We want to sell a hand-held pipette to labs that fill 96-well plates by hand, a column of eight wells at a time. It has eight channels at the plate's 9 mm pitch, adjusts from 50 to 300 µL, and shows the set volume in whole microlitres. Plan on 20,000 a year. It uses bought universal tips: 50 mm long, 5.2 mm bore at the rim narrowing by 0.07 mm per mm, with a collar 7.3 mm across and 9.5 mm high. They seat 7 mm deep and hold about 380 µL below that. Only the tips may touch the sample.

People use it one-handed for hours. Keep it under 240 g, under 340 mm tall with tips on, and under 105 mm across the head. Thumb travel should stay under 20 mm, with at most 15 N for a normal stroke, 40 N to blow out the last drop and 50 N to throw off all eight tips. Heavy hands will put 45 N on the plunger and 50 N on the ejector, and will push the head into a tip rack with 80 N. All eight tips must seal from that one push. The head has to turn all the way round so that left- and right-handers can both work, and ejecting must work at any angle.

Each channel should be within 2% at 300 µL and within 2 µL at 50 µL. The setting mustn't drift in use. Labs recalibrate yearly, so give them at least 10 µL either way without taking the pipette apart. The outside gets wiped with 70% ethanol. The head must come off without tools and go through a 121 °C autoclave.

---

## What the brief fixes

- Eight equal volumes at 9 mm pitch, so each channel's parts must be narrower than 9 mm.
- 20 mm of thumb travel has to cover both the 300 µL stroke and the blow-out.
- Three load paths: 45 N down the plunger, 50 N down the ejector, 80 N up through the tips.
- Steam reaches the head only. The handle sees hands and ethanol.

## Where the volume is made

| Choice | Options | Result |
|---|---|---|
| Pistons | One 14.3 mm piston feeding eight tips | One leaking tip disturbs the other seven. Rejected |
| | Eight pistons on one bar | Each channel stands alone. Chosen |
| Piston diameter | 4 mm | 300 / 12.6 = 24 mm of stroke, over the limit |
| | 6 mm | 10.6 mm of stroke, but each 0.01 mm of error costs 0.28 µL |
| | 5.06 mm | 20.1 µL/mm, 15 mm of stroke. Chosen |
| Volume setting | Move the lower stop | The blow-out spring and its stop must move too |
| | Move the upper stop | Blow-out and calibration stay in one place. Chosen |
| Ejector | Bar straight to the stripper | Fixes the head's angle |
| | Bar onto a round collar | Works at any angle. Chosen |

Blow-out adds 3 mm, for 18 mm in all. A user who fills from the second stop draws 18 × 20.1 = 362 µL, which the tip's 380 µL still holds.

## Setting and showing 250 µL of range

A printed scale would have 12.5 mm for 250 µL, or 0.05 mm per microlitre, which nobody can read. Instead a spindle with an M6 x 0.5 thread carries the upper stop. One turn is 0.5 × 20.1 = 10 µL, so one turn of the units drum is ten digits, and a detent clicks at each microlitre. Two eight-tooth pinions carry to the tens and hundreds. The range takes 25 turns, with end stops at about 40 and 305 µL.

The knob turns a 3.5 mm hexagon rod that slides through the spindle, so one knob both dials and plunges. The thread's lead angle is about 1.6°, so the springs can't turn it.

The first stop is a washer held up in a screwed holder. Fifteen flutes on an M12 x 0.75 thread give 0.05 mm, or 1 µL, each. A pin through a port in the handle's back turns them, one turn (15 µL) either way.

## Keeping eight pistons level

The bar is moulded round a ground 3.94 mm pushrod. Two 3.97 mm bearings, 39.4 mm apart over their outer ends, guide it. The 0.03 mm of play lets an end piston, 31.5 mm out, move 0.03 × 31.5 / 39.4 = 0.024 mm from level, or 0.5 µL.

The pushrod spring lifts the pistons. Its rate is 70,000 × 0.6⁴ / (8 × 7³ × 20) = 0.165 N/mm, and 34.5 mm of preload gives 5.7 N at the top, where it is weakest. Against it stand about 2.4 N of seal friction (8 seals × about 2 N × 0.15) and 0.6 N of weight, both estimates.

The blow-out spring gives 2.1 N/mm × 6.5 mm = 13.6 N of preload. That step is the first stop the thumb feels. A heavier push ends in the holder plug and never reaches the pistons.

## Sealing all tips with one push

On a 0.07 taper, 0.03 mm of spread in tip bore moves the seat by 0.4 mm. Rigid cones would leave some tips loose. Each cone therefore yields 1 mm against its own spring, at 7.1 to 8.2 N. Eight springs need 65 N, inside the 80 N push.

The same spring presses a cover ring on the piston's O-ring, which lies on a 20° conical seat and is wedged onto the piston. Spring force, rather than a moulded gland depth, sets the seal.

## Turning, removing and ejecting

The neck adapter's 12.66 mm spigot turns in a 12.70 mm reamed pilot. A union nut presses its flange up through an O-ring, whose friction holds the angle. The round collar is splined to that nut, so fingers unscrew the head by it.

The ejector moves 1 mm to reach the collar, then 6.5 mm with the shroud and stripper. The stripper is arched: the outer four tips start about 0.2 mm before the next two, which spreads the peak. Its recess leaves 1.5 mm over the outer tips, so 0.5 mm remains when the cones yield.

## Materials and processes at 20,000 a year

| Pieces | Material | Process and what it asks |
|---|---|---|
| Handle, window | PC | Moulded; drafted bore, long cores |
| Knob, cap, stem, button, foot, drums, detent, holder, its plug, spindle nut | Acetal | Moulded; slides well, snaps. Nut tapped afterwards |
| Pinions | PA6 | Moulded, straight pull |
| Support, counter frame | PBT-GF30 | Moulded; support's pilot and thread machined in one jig |
| Housing halves, union nut | PP-GF30 | Moulded; one tool for both halves, unscrewing core for the nut |
| Neck adapter, guide bush | PEI | Moulded, then bearings finished |
| Piston bar | PPS-GF40 | Moulded round the pushrod |
| Tip cones, cover rings | PVDF | Moulded along the axis, no parting line on the taper |
| Shroud, collar, stripper, hook inlay | PP | Moulded |
| Port plug | TPE | Moulded; soft bead strips out of the mould |
| Pistons, pushrod | Stainless 316 | Pistons formed from wire, pushrod turned from bar; both ground |
| Rod, stop collar, push bar | Stainless 303 | Turned |
| Spindle | Brass C360 | Turned from hexagon bar, broached |
| Spring clips | Stainless 301 | Stamped |
| Springs | Stainless 304 | Coiled |

Bought: O-rings, screws, washers, circlip, axle pin, knob nut and tips.

## Building it as head and cartridge

1. Fit seal, cover ring, spring and piston to each cone.
2. Build the pushrod with bush, spring, washer, circlip and clips. Fit friction ring, nut and head spring to the adapter, then press the bush in.
3. Lay drive and channels in one housing half and screw on the other. Add stripper, shroud and collar.
4. Stack drums and pinions on the support. Screw on the frame with nut, detent and spindle. Add rod and holder from below.
5. Push this cartridge into the handle up to its shoulder and fit two screws from the back.
6. Add return spring, stem, knob, nut and cap, then ejector, window and inlay.
7. Screw on the head, leak-test and calibrate by weighing with test tips, plug the port and fit fresh tips.

## Check against the brief

| Target | Verdict |
|---|---|
| 50–300 µL, shown in whole µL | Range met: stops at about 40 and 305 µL. Each drum has ten places; the digits on them are still to be specified |
| 9 mm pitch, universal tips | Met: channels 9 mm apart, parts at most 8.7 mm wide; cones have the tips' 0.07 taper and measure 5.24 mm at the 5.2 mm rim |
| Only the tips touch the sample | Met at 300 µL when held upright: a fill from the second stop takes 362 µL of the tip's 380 µL. With the dial and the calibration both at their limits it takes about 380 µL, which leaves no margin. This stays open: the blow-out must shrink before release, and 2.5 mm instead of 3 mm would bring it to 372 µL |
| Height under 340 mm | Met: 303 mm with tips |
| Head under 105 mm | Met: about 91.5 mm |
| Mass under 240 g | Estimated at 200 g; to be weighed |
| Travel under 20 mm | Met: 18 mm, and under 19 mm with the dial and the calibration at their limits. There the knob meets the handle about 0.1 mm before the second stop; the 2.5 mm blow-out would stop it about 0.4 mm clear |
| Stroke 15 N, blow-out 40 N | 11.5 and 32 N worked out at the ends of travel; to be tested, as seal friction is assumed |
| Ejection 50 N | Estimated peak 34 N; to be tested |
| 45, 50 and 80 N loads | The push on the tips ends on the handle's shoulder, but the plunger and ejector loads end on the two handle screws; to be tested |
| All tips seal from one push | Springs need 65 N of the 80 N; to be tested |
| 360° swivel, ejection at any angle | Swivel met. The round collar takes the foot at any angle, but the push is off centre, so tilting is to be tested |
| Setting holds | Self-locking thread and detent; to be tested in use |
| Accuracy | Sweep is 0.5% over nominal to allow for the air cushion; to be tested by weighing |
| Calibration 10 µL either way | Met: 15 µL |
| Head off by hand, 121 °C | Comes off by the collar; steam cycles to be tested |
| Ethanol wiping | To be tested, above all on the PC handle near its screws |

Weak spots, open until first parts prove them:

- Filling would stall at a seal friction coefficient of about 0.3, so the grease matters. Measure friction after steam cycles; if it comes near 0.3, the pushrod spring must be stiffer or the user must regrease.
- The 0.5 µL of rocking is 1% at 50 µL, and twice that if the bar tips from one side to the other within a stroke.
- The guide bush is pressed and clamped close to a running fit, so its bearing sits at the far end of a sleeve.
- The spindle nut's 0.08 mm press needs gauging on first parts.
- The support may have a weld line near its screw lugs. Try those on the first shots.
- Gates on the window, inlay, port plug and button must be cut flush.

design.py (build123d, millimetres) builds the pieces and their assembly, and ends with product, the parts list, where each made piece names the folder of its shop programs. Its other words: bodies: what moves as one, the first standing still; joins: how the copies of a body hold; joints: a tree, each at 0 in the pose drawn; stops: copies that meet at the end of a range; couples: gears, screws, belts and cables; followers: pushed along until they touch; springs: their two ends; order: each copy with the way it comes from, and how far; show: about six seconds of the product at work; stands: false if it is held, hung or bolted down; pushed: stays until it is moved on; bends: pressed aside as the other moves; yearly: how many are made in a year; spec: the ratings, loads, sizes and flows of such a product. Part 1 of 2:

FILE: design.py
"""Manual 8-channel pipette, 50 to 300 uL, set to 300 and carrying eight tips."""
from functools import cache
from math import acos, cos, pi, radians, sin, sqrt, tan

from build123d import *


DRAFT = 0.6
SHUT_OFF = 3  # draft of openings in which the mould's steel shuts on steel
GATE_ROOM = 0.5  # added to the play where a gate's vestige passes another piece
ON_BASE = (Align.CENTER, Align.CENTER, Align.MIN)

# Ratings: 20.1 uL a mm, so a turn of the spindle is 10 uL; the stops lie a little beyond 300 and 50
piston_d, lead, turns, turns_over, turns_under = 5.06, 0.5, 25, 0.5, 1
stroke, blow_out = 15, 3
eject_travel, eject_gap, cone_travel = 6.5, 1, 1

channels, pitch = 8, 9
channel_x = [pitch * (k - (channels - 1) / 2) for k in range(channels)]
tip_len, tip_bore, tip_taper, tip_press, tip_collar_d, tip_collar_h = 50, 5.2, 0.07, 0.04, 7.3, 9.5
cone_depth, cone_taper_len, cone_len = 7, 10, 34.6
cone_z = tip_len - cone_depth
barrel_d, barrel_bore, barrel_mouth, barrel_at = 7, 5.2, 5.6, 12
cup_d, flange_at, flange_t, flange_depth = 8.6, 29.8, 1.5, 10.2
gland_d, gland_h, cover_t, cover_gap = 6.9, 1.1, 0.8, 0.2  # the gland's wall stands clear of the seal
seal_d, seal_cord = 4.8, 0.8  # 60 Shore A, greased
seal_room, seat_angle = 0.61, 20  # the cone spring squeezes it on the gland's conical seat, which wedges it onto the piston
cover_z = cone_z + cone_len + cover_gap
seal_z = cone_z + cone_len - gland_h + seal_room / 2 - 0.03

# Pistons, bar and pushrod
piston_z, piston_len, piston_head_d, piston_head_h, piston_lead_in = 74.6, 31.4, 7, 1.4, (0.5, 0.35)
bar_len, bar_depth, bar_wall, bar_corner = 72.2, 10.2, 1.3, 0.5
clip_t, clip_room, clip_spine, clip_finger, clip_angle, clip_radius, clip_eye = 0.1, 1, 1.4, 3, 25, 0.5, 1.5
clip_free = 7  # degrees by which the fingers are bent further than they sit: 0.22 mm, 3 N on each piston
bar_z, bar_h = piston_z + piston_len - bar_wall, 2 * bar_wall + piston_head_h + clip_room
hub_d, hub_h, hub_grip = 7.6, 5, 5.3
guide_d, guide_len, bush_z, bush_d, bush_press = 3.97, 3, 115.6, 9.6, 0.06  # two bearings, reamed 5/32 inch and spanning 39, keep the bar square
bush_len, sleeve_d, sleeve_bore = 9, 6.1, 4.1
pushrod_d, pushrod_z, pushrod_chamfer = guide_d - 0.03, bar_z + bar_h + hub_h - hub_grip, 0.3
circlip_z, circlip_groove, circlip_d, circlip_t = 156.6, 3.2, 7, 0.6  # DIN 6799
pushrod_grooves = [(2, 3.2), (circlip_z - pushrod_z - 0.05, circlip_z - pushrod_z + circlip_t)]  # for the bar's hub and the circlip
washer_d, washer_hole, washer_t = 8, 4.3, 0.5  # ISO 7092

# Inner housing and neck
housing_z, housing_top, housing_w, housing_depth, housing_wall = 58.6, 112.3, 75.8, 6.85, 1.5
rail_z, rail_holes, throat_d, throat_bore, throat_top = 84.2, (7.3, 7.6, 5.6), 16.4, 11.92, 126
housing_screws, ear_d, ear_head_h, ear_pilot_h = [(39.4, 66), (39.4, 100), (9.6, 113.7)], 4.6, 4, 5.5
screw_d, screw_len, screw_head_d, screw_pilot, soft_pilot = 2.2, 9.5, 4.2, 1.9, 1.75
adapter_z, adapter_d, adapter_top, adapter_bore = 111, 12, 161, 8.5
key_h, key_flats = 2.3, 8.4
key_z = bush_z - key_h
union_z, union_d, union_h, union_lip, union_thread, union_thread_span = 141, 19.4, 12, 1.5, 16, (3.5, 11.2)
splines, spline_start, spline_root, spline_w = 8, 22.5, 9.05, 2.6
swivel_d, swivel_t, ring_cord, ring_gland = 14.7, 2, 1.2, 0.92
swivel_z = union_z + union_lip + ring_gland
pilot_d, pilot_play = 12.7, 0.04  # reamed 1/2 inch

# Shroud, collar and stripper
shroud_z, shroud_h, shroud_wall, shroud_edge = 54, 70.6, 1.4, 3
shroud_depth = 8.5
shroud_foot_x, shroud_hip, shroud_shoulder = 43, (45.8, 49), (41.2, 68.4)
neck_d, shroud_spine, spine_blend, shroud_corner = 23.6, [(12.2, 90), (10.4, 42), (8.4, 2)], 16, 5
flute_z, flute_x, flute_r, flute_depth = (39.6, 43.3), (14.5, 43), 1.4, 0.5
pin_x, pin_z, pin_d, pin_len, pin_boss_d, socket_depth = 40.1, 3.6, 2, 4, 3.8, 6.6
boss_x, boss_z, pilot_boss_d, head_boss_d, boss_seat = 41.4, 28, 4.8, 6.1, 3.5
collar_z, collar_d, collar_show = 142, 23.9, 6.4
neck_top = collar_z - shroud_z
collar_h, collar_top_d, collar_bore, spigot_d, spigot_h, bead = 9.5, 22.9, 19.8, 21.8, 5, 0.3
stripper_z, stripper_len, stripper_arch = 50.8, 73.2, 1.2
stripper_depth, stripper_floor, stripper_h, stripper_flange, stripper_hole = 10.6, 2.4, 6.2, (70, 12.6, 1.6), 6
tip_gap = 1.5  # from the outer tips to the stripper's recessed face

# Handle
handle_z, handle_r, front_arc, cheek_r, handle_back, handle_flare = 149, 13.2, 130, 13.3, 19.5, 0.6
handle_lean, handle_corner, handle_crown, handle_wall = 11, 5.5, 40, 1.5
handle_top, hook_blend = [(-19, 125.4), (0, 123.5), (12, 121.6)], 2
step_x, step_z, roof_t = 10.6, 103.6, 2.2
groove_top, groove_pitch, groove_w, groove_depth, long_grooves, short_grooves = 96, 5.12, 1.1, 0.35, 8, 9
swoosh = [(-7, 107.6), (1, 106.1), (9.5, 103.9)]
window_z, window_w, window_h, pane_w, pane_h = 44, 6.1, 23.5, 7.9, 25.8
pane_y, pane_t, pane_edge, window_hook_w, window_barb = 12, 1.25, 0.85, 3, 0.4
# Hook: crest, underside and half width from root to tip
hook_rows = [((-7.5, 124.4), (-7.5, 108), 8.4), ((-14, 124.7), (-14, 115), 8.2), ((-20.5, 125.1), (-20, 118), 8), ((-28.5, 122.5), (-26, 117.9), 7.6),
             ((-33.4, 117.7), (-31, 115), 6.8), ((-35.7, 113), (-33.8, 111.8), 5.4), ((-36.2, 110.5), (-34.8, 110), 3)]
inlay_face = [(-10.4, 125.2), (-20.5, 126), (-29.2, 123), (-33.9, 118.2), (-35.9, 114.4)]
inlay_bed = [(-10.4, 123.6), (-20.3, 124.4), (-28.3, 121.7), (-32.7, 117.2), (-34.2, 114.4)]
inlay_widths, hollow_x, hollow_size, hollow_z, skirt_z, skirt_bead_z = (13, 8.6), -18.3, (12, 9.8), 119.8, 120.2, 120.8
rib_angles, plate_play, crush_ribs, crush_r, crush = (65, 180, 295), 0.12, [(-7.5, 9), (5.5, 11), (18, 4.5)], 0.5, 0.05
handle_screws, sunk_len, sunk_head_d, sunk_y, lug_d = (157, 184.2), 6, 4.2, 13, 5
port_z, port_d, port_slot, port_cap_d, port_cap_t = 165.6, 5.5, (5, 2.4), 7.4, 0.8

# Plunger
knob_z, knob_d, knob_h, knob_waist, knob_flutes = 292, 19.3, 8.3, 4.3, 32
cap_d, cap_h, stem_d = 18, 2.4, 11.2
knob_bore, knob_hub_h, cap_skirt, stem_len, stem_wall, stem_hex, stem_hex_h = 15.8, 6.2, 3.5, 30, 1.5, 7, 5
rod_hex, rod_thread, rod_pitch, rod_thread_len, rod_relief = 3.5, 2.5, 0.45, 5, (1.9, 1)
stop_collar_d, stop_collar_h, stop_collar_chamfer = 6, 4, 0.4

# Spindle, stops and support
spindle_z, spindle_hex, spindle_hex_len, spindle_thread, spindle_len = 198, 7, 22, 6, 43.5
spindle_bore, spindle_key_len, spindle_relief, nut_hex, nut_h, nut_corner = 4.2, 8.5, (5.2, 1.5), 10, 8, 1
nut_z = spindle_z + spindle_hex_len + turns_over * lead
rod_z = spindle_z - rod_thread_len
rod_len = knob_z + stem_hex_h - stem_wall + rod_thread_len - rod_z
disc_z = spindle_z - stop_collar_h - stroke - washer_t
holder_z, holder_thread, holder_thread_len, holder_rim, plug_thread, plug_h, plug_tube_d, plug_flange = 163.5, 12, 9, 1.2, 9, 4.5, 6, (10.6, 1)
holder_pitch, holder_ring_d, holder_cord, holder_ring_at, holder_flutes = 0.75, 10.5, 1, 6.1, 15
holder_h = disc_z + washer_t + holder_rim - holder_z
support_thread_z = holder_z + holder_h - holder_thread_len + 2 * holder_pitch
support_z = swivel_z + swivel_t
union_thread_len = union_z + union_h - support_z
pilot_depth, lower_plate_x = adapter_top + 0.6 - support_z, 7
deck_z, deck_t, journal_d, journal_top, lands, land_r = 176.5, 2, 10.5, 203, 4, 0.4
holder_room, support_tap_z = 182.6, 181.4
frame_z, frame_t, frame_d, frame_lip = 209, 2.5, 14.6, 1.5
frame_h = nut_z + nut_h + frame_lip - frame_z
frame_screws, post_d, web_len, web_t, web_angle = [(9.3, 6.3), (9.3, -6.3)], 5, 10, 2, 25

# Counter: the drums show in the window
drum_z, drum_pitch, drum_d, drum_face, drum_bore = 187.3, 6.2, 15, 3.6, 10.62
module, drum_teeth, pinion_teeth, backlash, digits = 0.7, 20, 8, 0.08, 10
drum_root, sector_h, notch_h, gear_h = 6.2, 1, 1.2, 1.4
pinion_root, pinion_tip, pinion_drop, pinion_gear_h, pinion_hub, pinion_play = 2.1, 3.4, 1.35, 2, 3.4, 0.15
thrust_d, thrust_h = 2.6, 0.9  # a pinion stands on a narrow nose, inside the circle on which its gate runs
axle_d, axle_play, end_play, axle_len, axle_z, axle_x = 1.5, 0.06, 0.3, 24, 186, module * (drum_teeth + pinion_teeth) / 2
units_z = drum_z + 2 * drum_pitch
click_r, click_depth, click_nose, detent_preload = 6.3, 0.3, 1, 0.4
detent_r, detent_t, detent_bend, detent_h, detent_gap, root_w, root_arc = 6.8, 1.5, 2.8, 4.3, 0.5, 2.7, 48
stud_r, stud_angles, stud_d, stud_head_d, stud_head_h = 8.6, (189, 219), 1.5, 2.3, 0.6
studs = [Rot(0, 0, angle) * Pos(stud_r, 0) for angle in stud_angles]

# Ejector
post_back, pad_z, pad_tip = 18.3, 265.1, 28.5
pad_top, ridge_x, ridge_pitch, ridges = [(10, 5.3), (19, 4.6), (29, 2.3)], 16, 2.3, 5
post_w, pad_w, pushbar_x, pushbar_d, pushbar_len, pushbar_chamfer, knurl_len = 8, 16, 15.2, 3, 113, 0.2, 8
foot_h, foot_w, foot_floor, foot_wings = 8, 5.3, 2, 9
foot_screw, foot_pitch, foot_screw_len, foot_tap, foot_drill = 1.6, 0.35, 5, 4, 5.2
foot_z = collar_z + collar_h + eject_gap
pushbar_z = foot_z + foot_floor
button_z = frame_z + frame_h + eject_travel + eject_gap

# Springs: wire, outside, active coils, free length, lower seat, upper seat
springs = {
    "Cone spring": (0.6, 7.6, 3, 12, cover_z + cover_t, rail_z),
    "Pushrod spring": (0.6, 7.6, 20, 72, bush_z + guide_len, circlip_z - washer_t),
    "Head spring": (0.9, 15, 3, 22.5, throat_top, union_z - shroud_wall),
    "Blow-out spring": (0.8, 7.8, 5, 17, holder_z + plug_h, disc_z),
    "Return spring": (0.4, 5.4, 30, 60, spindle_z + spindle_len, knob_z - stem_wall),
    "Ejector spring": (0.45, 4.4, 20, 35, frame_z + frame_t, button_z),
}


def lean(height):
    """What the draft adds to a diameter over this height."""
    return 2 * height * tan(radians(DRAFT))


def revolved(*corners, arc=360, mode=Mode.ADD):
    """Revolves an outline of (diameter, height) corners about Z; an arc of -180 is the front half."""
    with BuildSketch(Plane.XZ) as outline:
        Polygon(*[(d / 2, z) for d, z in corners], align=None)
    return revolve(outline.sketch, Axis.Z, arc, mode=mode)


def hexagon(flats, mode=Mode.ADD):
    return RegularPolygon(flats / 2, 6, major_radius=False, mode=mode)


def between(x0, x1, y0, y1, mode=Mode.ADD):
    return Polygon((x0, y0), (x1, y0), (x1, y1), (x0, y1), align=None, mode=mode)


def at_height(z):
    return Plane.XY.offset(z)


# ---------------------------------------------------------------- channels

def make_tip():
    seat = tip_len - tip_collar_h
    with BuildPart() as tip:
        revolved((0.5, 0), (1.2, 0), (2.7, 10), (4.1, 20), (5.1, 30), (5.8, seat), (tip_collar_d - 0.4, seat), (tip_collar_d, tip_len),
                 (tip_bore, tip_len), (tip_bore - 10 * tip_taper, tip_len - 10), (4.2, 30), (3.3, 20), (2, 10))
    return tip.part


def make_tip_cone():
    end_d = tip_bore + tip_press - tip_taper * cone_depth
    gland_at, rise = cone_len - gland_h, (gland_d - barrel_mouth) / 2 * tan(radians(seat_angle))
    with BuildPart() as cone:
        revolved((2.2, 0), (end_d, 0), (end_d + tip_taper * cone_taper_len, cone_taper_len), (barrel_d, barrel_at),
                 (barrel_d + lean(flange_at - barrel_at), flange_at), (cup_d, flange_at), (cup_d - lean(cone_len - flange_at), cone_len),
                 (gland_d, cone_len), (gland_d, gland_at + rise / 2), (barrel_mouth, gland_at - rise / 2), (barrel_bore, barrel_at + 0.7), (2.6, cone_taper_len + 0.3))
        with BuildSketch(at_height(flange_at)):
            RectangleRounded(cup_d + 0.1, flange_depth, 2)
            Circle(gland_d / 2, mode=Mode.SUBTRACT)
        extrude(amount=flange_t)
    return cone.part


def make_piston_seal():
    """The O-ring as it is stretched over its piston."""
    return make_o_ring(piston_d - 0.06, seal_cord * sqrt((seal_d + seal_cord) / (piston_d + seal_cord)))


def make_cover_ring():
    """Stands clear of the cone's rim: the cone spring lies on the seal, which so stays still when the piston reverses."""
    bore, outside, spigot = piston_d + 0.2, cup_d - 0.2, seal_room - gland_h - cover_gap
    with BuildPart() as ring:
        revolved((bore, spigot), (gland_d - 0.12, spigot), (gland_d - 0.1, 0), (outside, 0), (outside, cover_t), (bore, cover_t))
    return ring.part


def make_piston():
    """The bevel on its head lifts the spring clip's fingers as it slides into the bar."""
    top, (wide, high) = piston_len + piston_head_h, piston_lead_in
    with BuildPart() as piston:
        revolved((0, 0), (piston_d - 0.5, 0), (piston_d, 0.5), (piston_d, piston_len), (piston_head_d, piston_len), (piston_head_d, top - high), (piston_head_d - 2 * wide, top), (0, top))
    return piston.part


def make_o_ring(bore, cord):
    with BuildPart() as ring:
        Torus((bore + cord) / 2, cord / 2)
    return ring.part


def make_spring(name):
    wire, outside, _, _, lower, upper = springs[name]
    with BuildPart() as spring:
        Cylinder(outside / 2, upper - lower, align=ON_BASE)
        Hole(outside / 2 - wire)
    return spring.part


# ---------------------------------------------------------------- piston drive

def bar_slots():
    r = piston_d / 2 + 0.08
    with BuildSketch(at_height(-2)) as slots, Locations(*[(x, 0) for x in channel_x]):
        Circle(r)
        Polygon((-r, 0), (-r - 0.2, -bar_depth), (r + 0.2, -bar_depth), (r, 0), align=None)
    return extrude(slots.sketch, bar_wall + 2.5, mode=Mode.PRIVATE)


def bar_windows():
    """Openings in the back wall, through which the mould reaches behind the pips."""
    with BuildSketch(Plane.XZ) as windows, Locations((0, bar_h - bar_wall - clip_room / 2 + 0.02)), GridLocations(2 * pitch, 0, 4, 1):
        Rectangle(clip_eye + 0.3, clip_room)
    return extrude(windows.sketch, -bar_depth / 2 - 1, taper=-SHUT_OFF, mode=Mode.PRIVATE)


def make_piston_bar(pocket=True):
    """Moulded round the pushrod's end, so that the two are one rigid T."""
    slack = lean(bar_depth / 2) / 2
    with BuildPart() as bar:
        with BuildSketch(Plane.XZ):
            between(-bar_len / 2, bar_len / 2, 0, bar_h)
        extrude(amount=bar_depth / 2, both=True, taper=DRAFT)
        fillet(bar.edges().filter_by(Axis.Z).filter_by(lambda edge: abs(edge.center().Y) > 1), bar_corner)  # clears the housing's round corners
        revolved((0, bar_h - 0.5), (hub_d + 1.6, bar_h - 0.5), (hub_d + 1.6, bar_h), (hub_d, bar_h + 0.8), (hub_d, bar_h + hub_h), (0, bar_h + hub_h))
        with BuildSketch(Plane.XZ.offset(bar_depth / 2)):  # a chamber for each four piston heads
            with Locations((0, bar_h / 2)), GridLocations(4 * pitch, 0, 2, 1):
                Rectangle(3 * pitch + piston_head_d + 0.4, bar_h - 2 * bar_wall + 2 * slack)
        extrude(amount=bar_wall - bar_depth - 0.2, taper=DRAFT, mode=Mode.SUBTRACT)
        add([bar_slots(), bar_windows()], mode=Mode.SUBTRACT)
        with Locations((0, 0, bar_h - bar_wall + 0.1)), GridLocations(2 * pitch, 0, 4, 1):  # pips for the spring clips
            Cone(clip_eye / 2 - 0.25, clip_eye / 2 - 0.03, 0.35, align=(Align.CENTER, Align.CENTER, Align.MAX))
        if pocket:
            add(Pos(0, 0, pushrod_z - bar_z) * make_pushrod(), mode=Mode.SUBTRACT)
    return bar.part


clip_len = 3 * pitch + piston_head_d
clip_leg = (clip_room - (clip_radius + clip_t) * (1 - cos(radians(clip_angle))) - clip_t * cos(radians(clip_angle))) / sin(radians(clip_angle))


def make_spring_clip():
    """Drawn as it sits, pressed to the height clip_room: its spine lies under the bar's roof, and a pair of fingers presses on each of four piston heads."""
    middle = clip_radius + clip_t / 2
    with BuildPart() as clip:
        with BuildSketch(Plane.YZ):
            with BuildLine():
                spine = Line((0, -clip_t / 2), (clip_spine / 2, -clip_t / 2))
                bend = JernArc(spine @ 1, spine % 1, middle, -clip_angle)
                PolarLine(bend @ 1, clip_leg, direction=bend % 1)
                mirror(about=Plane.YZ)
            trace(line_width=clip_t)
        extrude(amount=clip_len / 2, both=True)
        with BuildSketch():
            Rectangle(clip_len, clip_spine - 0.2)
            with GridLocations(pitch, 0, 4, 1):
                Rectangle(clip_finger, bar_depth)
        extrude(amount=-2 * clip_room, mode=Mode.INTERSECT)
        with BuildSketch(), GridLocations(2 * pitch, 0, 2, 1):  # two eyes sit on pips in the roof
            Rectangle(clip_finger, clip_finger)
        extrude(amount=-clip_t)
        with GridLocations(2 * pitch, 0, 2, 1):
            Hole(clip_eye / 2)
    return clip.part


def make_pushrod():
    """A ground shaft, which is also the piston bar's guide."""
    with BuildPart() as rod:
        Cylinder(pushrod_d / 2, rod_z - pushrod_z, align=ON_BASE)
        chamfer(rod.edges().filter_by(GeomType.CIRCLE), pushrod_chamfer)
        for low, high in pushrod_grooves:
            revolved((circlip_groove, low), (guide_d, low), (guide_d, high), (circlip_groove, high), mode=Mode.SUBTRACT)
    return rod.part


def make_guide_bush(bore=guide_d):
    """Its pressed flange seats the pushrod's spring, over the housing's key ribs. The lower bearing lies at the sleeve's end, where neither press nor clamp closes it."""
    flange, land, end = bush_d + bush_press, bush_len - guide_len, sleeve_d - lean(bush_len - guide_len)
    with BuildPart() as bush:
        revolved((sleeve_bore + lean(land), 0), (flange, 0), (flange, guide_len - 0.1), (flange - 0.2, guide_len), (sleeve_d, guide_len),
                 (end, bush_len - 0.4), (end - 0.4, bush_len), (bore, bush_len), (bore, land), (sleeve_bore, land))
    return bush.part


def neck_bore():
    """The room for the guide bush and the pushrod spring."""
    bush, roof = bush_z - adapter_z, adapter_top - guide_len - adapter_z
    step = bush + guide_len
    with BuildPart() as bore:
        revolved((0, 0), (bush_d + 0.2, 0), (bush_d, bush), (bush_d, step), (adapter_bore + lean(roof - step), step), (adapter_bore, roof), (0, roof))
    return bore.part


def make_neck_adapter(stock=0.0):
    """Its spigot swivels in the support, and its roof is the pushrod's upper bearing."""
    top, flange = adapter_top - adapter_z, swivel_z - adapter_z
    spigot, seat = pilot_d - pilot_play + 2 * stock, flange + swivel_t + stock
    with BuildPart() as adapter:
        revolved((0, 0), (adapter_d, 0), (adapter_d, flange), (swivel_d, flange), (swivel_d, seat), (spigot, seat), (spigot, top - 0.4), (spigot - 0.8, top), (0, top))
        add(neck_bore(), mode=Mode.SUBTRACT)
        Hole(guide_d / 2 - stock)
        with Locations((0, 0, key_z - adapter_z)), GridLocations(0, key_flats + 4, 1, 2):
            Box(2 * adapter_d, 4, key_h, align=ON_BASE, mode=Mode.SUBTRACT)
        split(bisect_by=Plane.YZ.offset(swivel_d / 2 - GATE_ROOM), keep=Keep.BOTTOM)  # flat on the flange for the gate
    return adapter.part


def make_union_nut():
    """Turned by the collar, it tightens on the support's lower plate; the friction ring on its lip then holds the adapter's flange up on the support's end."""
    (low, high), bore = union_thread_span, swivel_d + 0.2
    with BuildPart() as nut:
        revolved((adapter_d + 0.3, 0), (union_d - lean(union_h), 0), (union_d, union_h), (union_thread + 0.4, union_h), (union_thread, high), (union_thread, low),
                 (bore, low), (bore, union_lip), (adapter_d + 0.3, union_lip))
        with BuildSketch(at_height(union_h)), PolarLocations(spline_root + 1, splines, spline_start):
            Rectangle(2, spline_w)
        extrude(amount=-union_h, taper=-DRAFT, mode=Mode.SUBTRACT)
        split(bisect_by=Plane.YZ.offset(union_d / 2 - GATE_ROOM).rotated((0, DRAFT, 0)), keep=Keep.BOTTOM)  # one spline is flat, for the gate
    return nut.part


def make_housing_half():
    """The front half; turned half round it is the back. Pilot ears on the right, screw heads on the left; the top screws clamp the throat on the adapter."""
    wall, room_x, room_y = housing_wall, housing_w / 2 - housing_wall, housing_depth - housing_wall
    seat, flange_top = cone_z + flange_at - 0.05, cone_z + flange_at + flange_t + cone_travel + 0.05
    floor, top = housing_top - wall - housing_z, throat_top - housing_z
    with BuildPart() as bays:  # between the rails
        with BuildSketch(Plane.XZ):
            for low, high in ((housing_z + wall, seat - wall), (flange_top + wall, rail_z), (rail_z + wall, housing_top - wall)):
                between(-room_x, room_x, low - housing_z, high - housing_z)
        extrude(amount=room_y, taper=DRAFT)
        with BuildSketch(Plane.XZ):  # deeper, to clear the gates on the cones' flanges
            between(-room_x, room_x, seat - housing_z, flange_top - housing_z)
        extrude(amount=room_y + GATE_ROOM, taper=DRAFT)
        fillet(bays.edges().filter_by(lambda edge: edge.center().Y < -1), wall / 2)
    with BuildPart() as half:
        with BuildSketch(Plane.XZ):
            between(-housing_w / 2, housing_w / 2, 0, housing_top - housing_z)
        extrude(amount=housing_depth, taper=DRAFT)
        fillet(half.edges().filter_by(lambda edge: edge.center().Y < -1), 1.5 * wall)
        revolved((0, floor - wall), (throat_d, floor - wall + 0.5), (throat_d, top - 0.1), (adapter_d, top), (0, top), arc=-180)
        for side, height in ((1, ear_pilot_h), (-1, ear_head_h)):
            with BuildSketch(Plane.XZ):
                with Locations(*[(side * (x - 1.2), z - housing_z) for x, z in housing_screws]):
                    SlotCenterToCenter(2.4, ear_d)
            extrude(amount=height, taper=DRAFT)
        add(bays.part, mode=Mode.SUBTRACT)
        with BuildSketch(Plane.XZ):  # what is left of this rail stops the cones' flanges
            between(-room_x, room_x, flange_top - 1 - housing_z, flange_top + wall + 1 - housing_z)
        extrude(amount=cup_d / 2 + 0.15, taper=DRAFT, mode=Mode.SUBTRACT)
        for d, z in zip(rail_holes, (housing_z, seat - wall, rail_z)):
            with Locations(*[(x, 0, z + wall / 2 - housing_z) for x in channel_x]):
                Cylinder(d / 2, wall + 1, mode=Mode.SUBTRACT)
        with BuildSketch(Plane.XZ.offset(key_flats / 2 + 0.02)):  # a rib in the bore wedges into the adapter's slot
            between(-adapter_d, adapter_d, key_z - housing_z, key_z + key_h - housing_z)
        with Locations((0, 0, floor - 0.3)):
            bore = Cylinder(throat_bore / 2, top, align=ON_BASE, mode=Mode.PRIVATE)
        add(bore - extrude(amount=adapter_d, taper=-DRAFT, mode=Mode.PRIVATE), mode=Mode.SUBTRACT)
        with BuildSketch(Plane.XZ):
            for side, d in ((1, screw_pilot), (-1, screw_d + 0.2)):
                with Locations(*[(side * x, z - housing_z) for x, z in housing_screws]):
                    Circle(d / 2)
        extrude(amount=housing_depth, mode=Mode.SUBTRACT)
        for side, height, d in ((1, ear_pilot_h, screw_pilot + 0.8), (-1, ear_head_h, screw_head_d + 0.2)):
            with BuildSketch(Plane.XZ.offset(height)):
                with Locations(*[(side * x, z - housing_z) for x, z in housing_screws]):
                    Circle(d / 2)
            extrude(amount=housing_depth, taper=-DRAFT, mode=Mode.SUBTRACT)
    return half.part


# ---------------------------------------------------------------- shroud

def shroud_outline():
    (hip_x, hip_z), (shoulder_x, shoulder_z) = shroud_hip, shroud_shoulder
    with BuildSketch(Plane.XZ) as outline:
        with BuildLine():
            Polyline(shroud_shoulder, shroud_hip, (shroud_foot_x, 0), (-shroud_foot_x, 0), (-hip_x, hip_z), (-shoulder_x, shoulder_z))
            ThreePointArc((-shoulder_x, shoulder_z), (0, shroud_h), shroud_shoulder)
        make_face()
        fillet(outline.vertices().filter_by(lambda corner: abs(corner.Y - hip_z) > 1), shroud_corner)
        fillet(outline.vertices().filter_by(lambda corner: abs(corner.Y - hip_z) < 1), 3 * shroud_corner)
    return outline.sketch


@cache
def shroud_skin():
    """The front half of the shroud, before it is hollowed. The neck runs on as a spine that sinks into the face."""
    with BuildPart() as skin:
        Box(100, shroud_depth, shroud_spine[0][1], align=(Align.CENTER, Align.MAX, Align.MIN))
        with BuildSketch(Plane.XZ):
            with BuildLine():
                spine = ThreePointArc(*shroud_spine)
                Polyline(spine @ 1, (0, shroud_spine[-1][1]), (0, shroud_spine[0][1]), spine @ 0)
            make_face()
        revolve(axis=Axis.Z, revolution_arc=-180)
        fillet(skin.edges().filter_by(GeomType.BSPLINE), spine_blend)
        extrude(shroud_outline(), 14, taper=DRAFT, mode=Mode.INTERSECT)
        sides = skin.faces().filter_by(lambda face: -0.1 < face.normal_at().Y < 0)
        fillet(sides.edges().filter_by(lambda edge: edge.bounding_box().max.Y < 0.1 - shroud_depth), shroud_edge)
        revolved((0, 63), (22, 63), (neck_d, 68), (neck_d + 0.2, neck_top), (0, neck_top), arc=-180)
        fillet(skin.edges(Select.NEW).filter_by(lambda edge: edge.center().Y < -0.01), 1.5)
        start, end = flute_x
        with BuildPart(mode=Mode.PRIVATE) as flute:
            Cylinder(flute_r, end - start + flute_r, rotation=(0, 90, 0))
            fillet(flute.edges().filter_by(GeomType.CIRCLE), flute_r - 0.1)
        with Locations(*[(side * (start + end) / 2, flute_depth - flute_r - shroud_depth, z) for side in (-1, 1) for z in flute_z]):
            add(flute.part, mode=Mode.SUBTRACT)
    return skin.part


def stripper_slot():
    with BuildSketch(Plane.XZ) as slot:
        between(-stripper_len / 2 - 0.3, stripper_len / 2 + 0.3, -2, shroud_wall + 1)
    return extrude(slot.sketch, stripper_depth / 2 + 0.1, taper=SHUT_OFF, mode=Mode.PRIVATE)


def make_shroud_half(back=False):
    """A pin on the right, a socket on the left. The back half is fitted turned half round, and takes the heads of two screws."""
    bosses = [(-boss_x, boss_z), (boss_x, boss_z)]
    seat, bore = union_z - shroud_z, neck_d - 2 * shroud_wall - 0.2
    flange_len, flange_w, flange_h = stripper_flange
    stripper_top = stripper_z + stripper_h - shroud_z
    with BuildPart() as room:
        extrude(offset(shroud_outline(), -shroud_wall, mode=Mode.PRIVATE), shroud_depth - shroud_wall, taper=DRAFT)
        fillet(room.faces().sort_by(Axis.Y)[0].edges(), shroud_edge - shroud_wall)
        revolved((0, 8), (2 * (shroud_depth - shroud_wall) - 0.2, 8), (bore - 0.4, shroud_h - 6), (bore, neck_top), (0, neck_top), arc=-180)
        revolved((adapter_d + 0.5, seat - shroud_wall), (neck_d, seat - shroud_wall + 0.1), (neck_d, neck_top), (collar_bore, neck_top), (collar_bore, seat - 0.1), (adapter_d + 0.5, seat),
                 mode=Mode.SUBTRACT)  # seat of the head spring
        with BuildSketch(Plane.XZ.offset(stripper_depth / 2 - 1)):  # bears on the stripper
            between(-flange_len / 2, flange_len / 2, stripper_top, stripper_top + shroud_wall - 0.1)
        extrude(amount=shroud_depth, mode=Mode.SUBTRACT)
        with BuildSketch(Plane.XZ):
            with Locations((-pin_x, pin_z)):
                Circle(pin_boss_d / 2)
            with Locations((pin_x, pin_z)):
                Circle(pin_d / 2 + 0.1)
                between(0, 4, -0.5, 0.5)
            with Locations(*bosses):
                Circle((head_boss_d if back else pilot_boss_d) / 2)
        extrude(amount=shroud_depth, taper=-DRAFT, mode=Mode.SUBTRACT)
    with BuildPart() as half:
        add(shroud_skin())
        add(stripper_slot(), mode=Mode.SUBTRACT)
        with Locations((0, 0, stripper_top - flange_h)):
            Box(flange_len + 0.4, flange_w + 0.2, flange_h, align=ON_BASE, mode=Mode.SUBTRACT)
        add(room.part, mode=Mode.SUBTRACT)
        top, groove, waist = neck_top + spigot_h, neck_top + spigot_h / 2, spigot_d - 2 * bead - 0.2
        revolved((collar_bore, neck_top), (spigot_d, neck_top), (spigot_d, groove - 1), (waist, groove - 0.6), (waist, groove + 0.6),
                 (spigot_d, groove + 0.8), (spigot_d, top - 0.5), (spigot_d - 0.4, top), (collar_bore, top), arc=-180)
        with BuildSketch(Plane.XZ):
            with Locations((pin_x, pin_z)):
                Circle(pin_d / 2 - 0.1)
        extrude(amount=-pin_len)
        with BuildSketch(Plane.XZ.offset(pin_len + 0.3)) as sockets:
            with Locations((-pin_x, pin_z)):
                Circle(pin_d / 2)
        extrude(amount=-pin_len - 0.3, mode=Mode.SUBTRACT)
        extrude(sockets.sketch, socket_depth - pin_len - 0.3, taper=3, mode=Mode.SUBTRACT)
        with BuildSketch(Plane.XZ), Locations(*bosses):
            Circle(screw_d / 2 + 0.15 if back else soft_pilot / 2 + 0.04)
        extrude(amount=screw_len - boss_seat + 0.8, taper=DRAFT, mode=Mode.SUBTRACT)
        if back:
            with BuildSketch(Plane.XZ.offset(boss_seat)), Locations(*bosses):
                Circle(screw_head_d / 2 + 0.07)
            extrude(amount=shroud_depth, taper=-DRAFT, mode=Mode.SUBTRACT)
    return half.part


def make_collar():
    """Turns on the shroud's neck and slides in the union nut's splines: fingers screw the head on and off by it."""
    ridge, step, slip = spigot_h / 2, spigot_h + 0.2, spigot_d + 0.2
    with BuildPart() as collar:
        revolved((slip + 0.2, 0), (collar_d, 0), (collar_d - lean(collar_show), collar_show), (collar_top_d, collar_show), (collar_top_d - 0.12, collar_h - 1), (collar_top_d - 0.7, collar_h),
                 (collar_bore, collar_h), (collar_bore + 0.16, step), (slip, step), (slip + 0.08, ridge + 0.8), (spigot_d - 2 * bead, ridge + 0.5),
                 (spigot_d - 2 * bead, ridge), (slip + 0.12, ridge - 0.9))
        with BuildSketch(at_height(collar_h)), PolarLocations(spline_root + 0.75, splines, spline_start):
            Rectangle(1.3, spline_w - 0.3)
        extrude(amount=step - collar_h, taper=DRAFT)
    return collar.part


def make_stripper():
    """Arched, so that the outer tips go first; recessed over these, so that the sprung cones reach their stop before a tip touches it."""
    flange_len, flange_w, flange_h = stripper_flange
    with BuildPart() as stripper:
        with BuildSketch(at_height(stripper_h)):
            RectangleRounded(stripper_len, stripper_depth, 1.5)
        extrude(amount=-stripper_h, taper=1)
        with BuildSketch(at_height(stripper_h)):
            Rectangle(flange_len, flange_w)
        extrude(amount=-flange_h)
        with BuildSketch(at_height(stripper_h)):
            RectangleRounded(2 * channel_x[-1] + barrel_d + 0.8, barrel_d + 0.9, 1.5)
        extrude(amount=stripper_floor - stripper_h, taper=1, mode=Mode.SUBTRACT)
        with BuildSketch(Plane.XZ):
            with BuildLine():
                arch = SagittaArc((-stripper_len / 2, -0.1), (stripper_len / 2, -0.1), stripper_arch + 0.1)
                Line(arch @ 1, arch @ 0)
            make_face()
        extrude(amount=stripper_depth, both=True, mode=Mode.SUBTRACT)
        with BuildSketch(at_height(tip_len + tip_gap - stripper_z)):
            SlotCenterToCenter(2 * channel_x[-1], tip_collar_d + 0.7)
        extrude(amount=-tip_gap, taper=-5, mode=Mode.SUBTRACT)
        with Locations(*[(x, 0) for x in channel_x]):
            Hole(stripper_hole / 2)
    return stripper.part


# ---------------------------------------------------------------- handle

def grip_wedge(inset=0.0):
    """Round in front, with flanks that lean in toward the back."""
    with BuildLine() as outline:
        front = CenterArc((0, 0), handle_r - inset, 180 - front_arc / 2, front_arc)
        cheek = JernArc(front @ 1, front % 1, cheek_r - inset, 90 + handle_lean - front_arc / 2)
        flank = PolarLine(cheek @ 1, 2 * handle_r, handle_lean)
        mirror([cheek, flank], about=Plane.XZ)
    return outline.wire()


def grip_section(inset):
    """The handle's section at its lower end."""
    with BuildSketch() as section:
        add(Face(grip_wedge(inset).close()))
        with Locations((handle_back - handle_crown, 0)):
            Circle(handle_crown - inset, mode=Mode.INTERSECT)
        fillet(section.vertices().filter_by(lambda corner: corner.X > handle_r and abs(corner.Y) > 1), handle_corner - inset)
    return section.sketch


def bore_section(z, play):
    """What fits the handle's bore at this height."""
    return grip_section(handle_wall + lean(z - handle_z) / 2 + play)


def bore_r(z):
    return handle_r - handle_wall - lean(z - handle_z) / 2


def plate_section(z):
    """A plate of the cartridge, with its top at this height; crush ribs round its edge centre it in the bore."""
    middles = bore_section(z, crush_r - crush).wire()
    with BuildSketch() as section:
        add(bore_section(z, plate_play))
        with Locations(*[middles.closest_points((x, side * y))[0] for x, y in crush_ribs for side in (-1, 1)]):
            Circle(crush_r)
    return section.sketch


def on_back(y, z):
    """A place on the handle's far side, its Z pointing outward."""
    return Location((0, y, z), (-90, 0, 0))


def above(curve, drop=0.0):
    """All that lies over an arc, seen from the front."""
    with BuildSketch(Plane.XZ) as side:
        with BuildLine():
            arc = ThreePointArc(*[(x, z - drop) for x, z in curve])
            Polyline(arc @ 1, arc @ 1 + (0, 20), arc @ 0 + (0, 20), arc @ 0)
        make_face()
    return extrude(side.sketch, 20, both=True, mode=Mode.PRIVATE)


def hook():
    sections = []
    for (x0, z0), (x1, z1), half in hook_rows:
        crest, under = Vector(x0, 0, z0), Vector(x1, 0, z1)
        middle, up = (crest + under) / 2, (crest - under) / 2
        ring = [(0, 1), (0.58, 0.99), (0.92, 0.75), (1, 0.05), (0.9, -0.62), (0.55, -0.95), (0, -1)]
        ring += [(-u, v) for u, v in ring[-2:0:-1]]
        sections.append(Wire([Edge.make_spline([middle + Vector(0, half * u, 0) + up * v for u, v in ring], periodic=True, parameters=list(range(13)))]))
    return Solid.make_loft(sections)


def inlay_form(play, cover):
    """What lies on the inlay's bed, up to the curve or corners given."""
    (root_w, tip_w), root_x, tip_x = inlay_widths, inlay_face[0][0], inlay_face[-1][0]
    with BuildPart() as form:
        with BuildSketch(Plane.XZ):
            with BuildLine():
                Spline(*inlay_bed)
                add(cover)
                Line(inlay_bed[0], cover @ 0)
                Line(inlay_bed[-1], cover @ 1)
            make_face()
        extrude(amount=root_w, both=True)
        with BuildSketch(at_height(step_z)) as plan:
            with Locations(((root_x + tip_x) / 2 - 0.6, 0)):
                Trapezoid(root_w + 2 * play, root_x - tip_x + 1 + 2 * play, 90 - (root_w - tip_w) * 1.1, rotation=90)
            fillet(plan.vertices().group_by(Axis.X)[-1], 2)
        extrude(amount=40, mode=Mode.INTERSECT)
    return form.part


def skirt_beads(play):
    """A bead along each side of the inlay's skirt, or its groove."""
    side = hollow_size[1] / 2
    with BuildSketch(Plane.YZ.offset(hollow_x)) as beads:
        Polygon((side - 0.6, skirt_z - play), (side - 0.1, skirt_z - play), (side + bead, skirt_bead_z - play), (side + bead, skirt_bead_z + 0.2 + play),
                (side - 0.6, skirt_bead_z + 0.5 + play), align=None)
        mirror(about=Plane.YZ)
    return extrude(beads.sketch, 2 + play, both=True, mode=Mode.PRIVATE)


def post_section(play=0.0):
    with BuildSketch() as section:
        between(step_x + 0.2 - play, post_back + play, -post_w / 2 - play, post_w / 2 + play)
        fillet(section.vertices().group_by(Axis.X)[-1], 2.5 + play)
    return section.sketch


@cache
def handle_room():
    """The bore, with three ribs whose lower ends are the shoulder for the counter frame."""
    shoulder = frame_z + frame_t - handle_z
    with BuildPart() as room:
        extrude(bore_section(handle_z, 0), handle_top[0][1], taper=DRAFT)
        add(above(handle_top, roof_t), mode=Mode.SUBTRACT)
        with BuildSketch(at_height(step_z - roof_t)):
            between(step_x - roof_t + 0.2, 40, -20, 20)
        extrude(amount=30, taper=-DRAFT, mode=Mode.SUBTRACT)
        with BuildSketch(at_height(shoulder)):
            with Locations(*[Rot(0, 0, a) * Pos(handle_r - handle_wall - lean(shoulder) / 2, 0) for a in rib_angles]):
                Circle(1.2)
        extrude(amount=70, taper=-1.25 * DRAFT, mode=Mode.SUBTRACT)
    return room.part


@cache
def handle_pockets():
    """What is sunk from above: the ejector's step and shaft, the stem's hole, and the hook's bed and hollow."""
    with BuildPart() as pockets:
        with BuildSketch(at_height(step_z)):
            between(step_x, 26, -16, 16)
        extrude(amount=40, taper=-DRAFT)
        extrude(Pos(0, 0, step_z) * post_section(0.2), frame_z + frame_t - handle_z - step_z, taper=DRAFT)
        with Locations((0, 0, handle_top[1][1] - 2 * roof_t)):
            Cylinder(stem_d / 2 + 0.12, 20, align=ON_BASE)
        x, z = inlay_face[-1]
        add(inlay_form(0.1, Wire.make_polygon([(inlay_bed[0][0], 140), (x - 3, 140), (x - 3, z)], close=False)))
        with BuildSketch(at_height(hollow_z)):
            with Locations((hollow_x, 0)):
                RectangleRounded(*hollow_size, 2)
        extrude(amount=10)
        add(skirt_beads(0.1))
        with BuildSketch(at_height(hollow_z)):
            with Locations((hollow_x + hollow_size[0] / 2 - 1.9, 0)):
                RectangleRounded(3, hollow_size[1] - 1, 1.2)
        extrude(amount=-2.5, taper=5)
    return pockets.part


def vee_groove(path, outward):
    """The cutter for a shallow V along a path that lies on the handle."""
    with BuildSketch(Plane(path @ 0, x_dir=outward, z_dir=path % 0)) as vee:
        Polygon((-groove_depth, 0), (groove_depth, -groove_w), (groove_depth, groove_w), align=None)
    return sweep(vee.sketch, path, mode=Mode.PRIVATE)


@cache
def handle_skin():
    """The handle's outside, before it is hollowed."""
    flank = Plane.XZ.offset(handle_r).rotated((0, 0, handle_lean))
    flank.origin = flank.z_dir * handle_r
    path, short = grip_wedge(), Edge.make_circle(handle_r, start_angle=180 - front_arc / 2, end_angle=180 + front_arc / 2)
    long_groove = vee_groove(path, flank.z_dir if (path @ 0).Y < 0 else Vector(flank.z_dir.X, -flank.z_dir.Y))
    short_groove = vee_groove(short, (short @ 0).normalized())
    crease = vee_groove(flank.location * Edge.make_three_point_arc(*swoosh), flank.z_dir)
    heights = [(0, 0, groove_top - k * groove_pitch) for k in range(long_grooves + short_grooves)]
    with BuildPart() as skin:
        extrude(Face(path.close()), handle_top[0][1] + 7, dir=(0, 0, 1))
        with Locations((handle_back - handle_crown, 0)):
            Cylinder(handle_crown, 3 * handle_z, rotation=(0, handle_flare, 180), mode=Mode.INTERSECT)
        fillet(skin.edges().filter_by(lambda edge: edge.length > step_z and edge.center().X > handle_r), handle_corner)
        add(hook())
        fillet(skin.edges(Select.NEW), hook_blend)
        add(above(handle_top), mode=Mode.SUBTRACT)
        fillet(skin.faces().sort_by(Axis.Z)[0].edges(), 0.7)
        with Locations(*heights[:long_grooves]):
            add(long_groove, mode=Mode.SUBTRACT)
        with Locations(*heights[long_grooves:]):
            add(short_groove, mode=Mode.SUBTRACT)
        add([crease, crease.mirror(Plane.XZ)], mode=Mode.SUBTRACT)
        with BuildSketch(Plane.XZ.offset(pane_y)):
            with Locations((0, window_z)):
                Rectangle(pane_w, pane_h)
        extrude(amount=3, mode=Mode.SUBTRACT)
        with Locations((0, -handle_r, window_z)):
            Box(window_w, 8, window_h, mode=Mode.SUBTRACT)
        with Locations(*[on_back(sunk_y, z - handle_z) for z in handle_screws]):  # two screws hold the cartridge
            CounterSinkHole(screw_d / 2 + 0.1, sunk_head_d / 2, 3, 90)
        with Locations(on_back(handle_r, port_z - handle_z)):  # the calibration port
            CounterBoreHole(port_d / 2, port_cap_d / 2 + 0.1, port_cap_t, 3)
    return skin.part


def make_handle():
    with BuildPart() as handle:
        add(handle_skin())
        add(handle_room(), mode=Mode.SUBTRACT)
        add(handle_pockets(), mode=Mode.SUBTRACT)
    return handle.part


def make_inlay():
    (width, depth), top = hollow_size, inlay_bed[1][1] + 0.3
    with BuildPart() as inlay:
        with BuildSketch(at_height(top)):
            with Locations((hollow_x, 0)):
                RectangleRounded(width - 0.1, depth - 0.1, 2)
                RectangleRounded(width - 2.2, depth - 2.2, 1, mode=Mode.SUBTRACT)
        extrude(amount=skirt_z - top, taper=DRAFT)
        add(skirt_beads(0))
        add(inlay_form(0, Edge.make_spline([Vector(p) for p in inlay_face])))
    return inlay.part


def make_window():
    """Lies flat, its crowned face up. It bows to let a hook at each end snap behind the handle's wall and draw it onto the ledge that runs all round."""
    side, end = pane_w / 2 - 0.05, window_h / 2 - 0.05
    with BuildPart() as window:
        with BuildSketch(Plane.XZ):
            with BuildLine():
                crown = ThreePointArc((-side, pane_edge), (0, pane_t), (side, pane_edge))
                Polyline(crown @ 1, (side, 0), (-side, 0), crown @ 0)
            make_face()
        extrude(amount=pane_h / 2 - 0.05, both=True)
        with BuildSketch(Plane.YZ):
            for way in (1, -1):
                catch = pane_y - bore_r(handle_z + window_z + way * end) + 0.05
                corners = [(end - 1, 0), (end - 1, -catch - 1.2), (end, -catch - 1.2), (end + window_barb, -catch - 0.2), (end + window_barb, -catch), (end, -catch), (end, 0)]
                Polygon(*[(way * y, z) for y, z in corners[::way]], align=None)
        extrude(amount=window_hook_w / 2, both=True)
    return window.part


def make_port_plug():
    """Shuts the calibration port; its bead snaps behind the handle's wall"""
    wall = bore_r(port_z) - 0.4 - handle_r + port_cap_t
    with BuildPart() as plug:
        revolved((0, port_cap_t), (0, -0.3), (port_d - 2.3, -0.3), (port_d - 2.1, wall - 1.3), (port_d - 0.3, wall - 1.3), (port_d + 2 * bead, wall - 0.3), (port_d, wall),
                 (port_d, 0), (port_cap_d, 0), (port_cap_d, 0.5), (port_d - 1, port_cap_t))
    return plug.part


# ---------------------------------------------------------------- plunger

def make_knob():
    r = knob_d / 2
    with BuildPart() as knob:
        with BuildSketch(Plane.XZ):
            with BuildLine():
                Polyline((r - 2.6, 0), (0, 0), (0, knob_h), (r - 0.6, knob_h))
                Spline((r - 0.6, knob_h), (r, knob_waist), tangents=((0.3, -1), (0.012, -1)))
                Spline((r, knob_waist), (r - 0.6, 1.2), (r - 2.6, 0), tangents=((-0.012, -1), (-1, -0.1)))
            make_face()
        revolve(axis=Axis.Z)
        groove = knob_h - cap_skirt + 1
        revolved((0, knob_hub_h), (stem_hex + 3.3, knob_hub_h), (stem_hex + 3.5, 1.6), (knob_bore - 0.6, 1.6), (knob_bore, groove - 1), (knob_bore + 2 * bead, groove - 0.3),
                 (knob_bore + 2 * bead, groove + 0.3), (knob_bore, groove + 0.6), (knob_bore + 0.05, knob_h), (0, knob_h), mode=Mode.SUBTRACT)
        with BuildSketch():
            hexagon(stem_hex + 0.08)
        extrude(amount=stem_hex_h, taper=DRAFT, mode=Mode.SUBTRACT)
        Hole(rod_thread / 2 + 0.1)
        with Locations((0, 0, knob_waist + 0.1)), PolarLocations(r - 0.15, knob_flutes):
            Cone(0.35, 0.6, knob_h - knob_waist, align=ON_BASE, mode=Mode.SUBTRACT)
    return knob.part


def make_cap():
    ridge, inside = 1 - cap_skirt, knob_bore - 2.2
    with BuildPart() as cap:
        with BuildSketch(Plane.XZ):
            with BuildLine():
                Polyline((0, cap_h), (0, 0), (cap_d / 2, 0))
                Spline((cap_d / 2, 0), (cap_d / 2 - 2.5, cap_h - 0.6), (0, cap_h), tangents=((-0.4, 1), (-1, 0)))
            make_face()
        revolve(axis=Axis.Z)
        revolved((0, 0), (knob_bore, 0), (knob_bore - 0.04, ridge + 0.58), (knob_bore + 2 * bead, ridge + 0.28), (knob_bore + 2 * bead, ridge), (knob_bore - 0.2, -cap_skirt), (0, -cap_skirt))
        revolved((0, -cap_skirt), (inside + 0.2, -cap_skirt), (inside, 0.2), (inside - 6, cap_h - 1.5), (0, cap_h - 1.5), mode=Mode.SUBTRACT)
    return cap.part


def make_stem():
    bore, floor = stem_d - 2 * stem_wall, stem_len - stem_wall
    with BuildPart() as stem:
        revolved((bore, 0), (stem_d, 0), (stem_d - lean(stem_len), stem_len), (0, stem_len), (0, floor), (bore - lean(floor), floor))
        with BuildSketch(at_height(stem_len)):
            hexagon(stem_hex + 0.05)
        extrude(amount=stem_hex_h, taper=DRAFT)
        with BuildSketch(at_height(floor)):
            hexagon(rod_hex + 0.12)
        extrude(amount=stem_hex_h, taper=DRAFT, mode=Mode.SUBTRACT)
        Hole(rod_thread / 2 + 0.1)
    return stem.part


def make_plunger_rod():
    """Hexagon bar with an M2.5 stud at each end."""
    relief_d, relief_w = rod_relief
    with BuildPart() as rod:
        with BuildSketch(at_height(rod_thread_len)):
            hexagon(rod_hex)
        extrude(amount=rod_len / 2 - rod_thread_len)
        revolved((0, 0), (rod_thread - 0.6, 0), (rod_thread, 0.3), (rod_thread, rod_thread_len - relief_w), (relief_d, rod_thread_len - relief_w), (relief_d, rod_thread_len), (0, rod_thread_len))
        mirror(about=at_height(rod_len / 2))
    return rod.part


def make_stop_collar():
    with BuildPart() as collar:
        Cylinder(stop_collar_d / 2, stop_collar_h, align=ON_BASE)
        chamfer(collar.edges().filter_by(GeomType.CIRCLE), stop_collar_chamfer)
        Hole(rod_thread / 2)
    return collar.part


def make_spindle():
    """The hexagon turns the units drum, and its two ends stop the range; the M6 x 0.5 thread sets the stroke."""
    relief_d, relief_w = spindle_relief
    key_at = spindle_len - spindle_key_len
    with BuildPart() as spindle:
        with BuildSketch():
            hexagon(spindle_hex)
        extrude(amount=spindle_hex_len)
        revolved((0, spindle_hex_len), (relief_d, spindle_hex_len), (relief_d, spindle_hex_len + relief_w), (spindle_thread, spindle_hex_len + relief_w),
                 (spindle_thread, spindle_len - 0.3), (spindle_thread - 0.6, spindle_len), (0, spindle_len))
        revolved((0, 0), (spindle_bore, 0), (spindle_bore, key_at - 1.1), (0, key_at), mode=Mode.SUBTRACT)
        with BuildSketch():
            hexagon(rod_hex + 0.1)
        extrude(amount=spindle_len, mode=Mode.SUBTRACT)
    return spindle.part


def make_spindle_nut(bore=spindle_thread):
    with BuildPart() as nut:
        with BuildSketch():
            fillet(hexagon(nut_hex).vertices(), nut_corner + 0.5)
        extrude(amount=nut_h)
        Hole(bore / 2)
    return nut.part

def make_holder():
    """Its rim is the first stop. A pin through the handle's port levers it round to calibrate, 1 uL a flute, and an O-ring keeps that setting."""
    plain, rim, bore, shank = holder_h - holder_thread_len, holder_h - holder_rim, washer_d + 0.2, holder_thread - 0.2
    with BuildPart() as holder:
        revolved((plug_thread, 0), (shank - lean(plain), 0), (shank, plain), (holder_thread, plain), (holder_thread, holder_h),
                 (stop_collar_d + 0.6, holder_h), (stop_collar_d + 0.6, rim), (bore, rim), (bore + lean(rim - plug_h), plug_h), (plug_thread, plug_h))
        low, high = holder_ring_at - 0.7 * holder_cord, holder_ring_at + 0.7 * holder_cord
        revolved((holder_ring_d, low), (holder_thread, low), (holder_thread, high), (holder_ring_d, high), mode=Mode.SUBTRACT)
        with PolarLocations(shank / 2 + 0.1, holder_flutes, 90):
            Cone(0.7, 0.6, plug_h, align=ON_BASE, mode=Mode.SUBTRACT)
    return holder.part


def make_holder_plug():
    """Screwed home on its flange, it seats the blow-out spring; its tube is the second stop."""
    top, (rim_d, rim_t) = disc_z - blow_out - holder_z, plug_flange
    with BuildPart() as plug:
        revolved((washer_hole + lean(top + rim_t), -rim_t), (rim_d, -rim_t), (rim_d, 0), (plug_thread, 0), (plug_thread, plug_h), (plug_tube_d, plug_h),
                 (plug_tube_d - lean(top - plug_h), top), (washer_hole, top))
        with Locations((0, 0, -rim_t)):
            Box(2 * rim_d, 1.2, 1.6, mode=Mode.SUBTRACT)
    return plug.part


# ---------------------------------------------------------------- counter

def tooth(count, root, tip):
    """An involute tooth along X, radial under its base circle."""
    pitch_r = module * count / 2
    base = pitch_r * cos(radians(20))

    def involute(r):
        angle = acos(min(1, base / r))
        return tan(angle) - angle

    def flank(r, side):
        angle = (pi * module / 2 - backlash) / (2 * pitch_r) + involute(pitch_r) - involute(r)
        return r * cos(angle), side * r * sin(angle)

    with BuildSketch() as face:
        with BuildLine():
            for side in (1, -1):
                Line(flank(root - 0.2, side), flank(base, side))
                ThreePointArc(*[flank(r, side) for r in (base, (base + tip) / 2, tip)])
            for r in (root - 0.2, tip):
                Line(flank(r, 1), flank(r, -1))
        make_face()
    return face.sketch


def make_drum():
    """From below: two carry teeth, the digit face with its notch, and the teeth by which it is driven."""
    r, step, face_top = drum_d / 2, 360 / drum_teeth, sector_h + drum_face
    one = tooth(drum_teeth, drum_root, r - 0.02)
    with BuildPart() as drum:
        with BuildSketch() as sector:
            Circle(drum_root)
            with PolarLocations(0, 2, step / 2, 2 * step):
                add(one)
        extrude(amount=sector_h)
        with BuildSketch(at_height(sector_h)):
            Circle(r)
            Polygon((0, 0), *[(drum_d * cos(radians(a)), drum_d * sin(radians(a))) for a in (step / 2, 1.5 * step)], align=None, mode=Mode.SUBTRACT)
            add(sector.sketch_local)
        extrude(amount=notch_h)
        with BuildSketch(at_height(sector_h + notch_h)):
            Circle(r)
            with PolarLocations(r, digits, -90):  # a tick for each digit
                Circle(0.25, mode=Mode.SUBTRACT)
        extrude(amount=drum_face - notch_h)
        with BuildSketch(at_height(face_top)):
            Circle(drum_root)
            with PolarLocations(0, drum_teeth, step / 2):
                add(one)
        extrude(amount=gear_h)
        with BuildSketch(at_height(face_top + gear_h)):
            Circle(drum_root)
        extrude(amount=drum_pitch - face_top - gear_h - 0.04)
        Hole(drum_bore / 2)
    return drum.part


def make_units_drum():
    """A drum with a click wheel in place of its teeth, keyed on the spindle's hexagon."""
    face_top, top, key_at = sector_h + drum_face, frame_z - units_z - end_play, journal_top - units_z + 0.2
    with BuildPart() as drum:
        add(make_drum())
        split(bisect_by=at_height(face_top), keep=Keep.BOTTOM)
        with BuildSketch(at_height(key_at)):
            Circle(drum_bore / 2)
        extrude(amount=face_top - key_at)
        with BuildSketch(at_height(face_top)):
            Circle(click_r)
            with PolarLocations(click_r - click_depth + 1.2 * click_nose, digits, 90):
                Circle(1.2 * click_nose, mode=Mode.SUBTRACT)
        extrude(amount=top - face_top)
        with BuildSketch():
            hexagon(spindle_hex + 0.15)
        extrude(amount=top, mode=Mode.SUBTRACT)
    return drum.part


def make_pinion():
    """Every other tooth is long, and rides on the drum's rim between carries."""
    one, top = tooth(pinion_teeth, pinion_root, pinion_tip), drum_pitch - 0.04
    with BuildPart() as pinion:
        for count, height in ((pinion_teeth, pinion_gear_h), (pinion_teeth // 2, pinion_gear_h + notch_h)):
            with BuildSketch():
                Circle(pinion_root)
                with PolarLocations(0, count, 360 / pinion_teeth):
                    add(one)
            extrude(amount=height)
        revolved((0, 0), (pinion_hub, 0), (pinion_hub, top - thrust_h), (thrust_d, top), (0, top))
        Hole(axle_d / 2 + axle_play)
    return pinion.part


def make_detent(staked=True):
    """Heat-staked under the counter frame; both legs of its L-shaped arm bend to press a nose into the click wheel."""
    middle, nose = detent_r + detent_t / 2, click_r - click_depth + click_nose - detent_preload
    with BuildPart() as detent:
        with BuildSketch() as root:
            with BuildLine():
                CenterArc((0, 0), detent_r + root_w / 2, 180, root_arc)
            trace(line_width=root_w)
        extrude(amount=-detent_gap)
        with BuildSketch(at_height(-detent_gap)) as arm:
            with BuildLine():
                FilletPolyline((-middle, 0), (-middle, middle), (0, middle), radius=detent_bend)
            trace(line_width=detent_t)
            add(root.sketch)
            fillet(arm.vertices().sort_by_distance((-detent_r - detent_t, 0))[0], 1)
            SlotArc(Edge.make_line((0, nose), (0, detent_r + detent_t - click_nose)), 2 * click_nose)
        extrude(amount=detent_gap - detent_h)
        with Locations(*studs):
            Cylinder(stud_d / 2, frame_t if staked else frame_t + stud_head_h * (stud_head_d / stud_d) ** 2, align=ON_BASE)
            if staked:
                with Locations((0, 0, frame_t)):
                    Cylinder(stud_head_d / 2, stud_head_h, align=ON_BASE)
    return detent.part
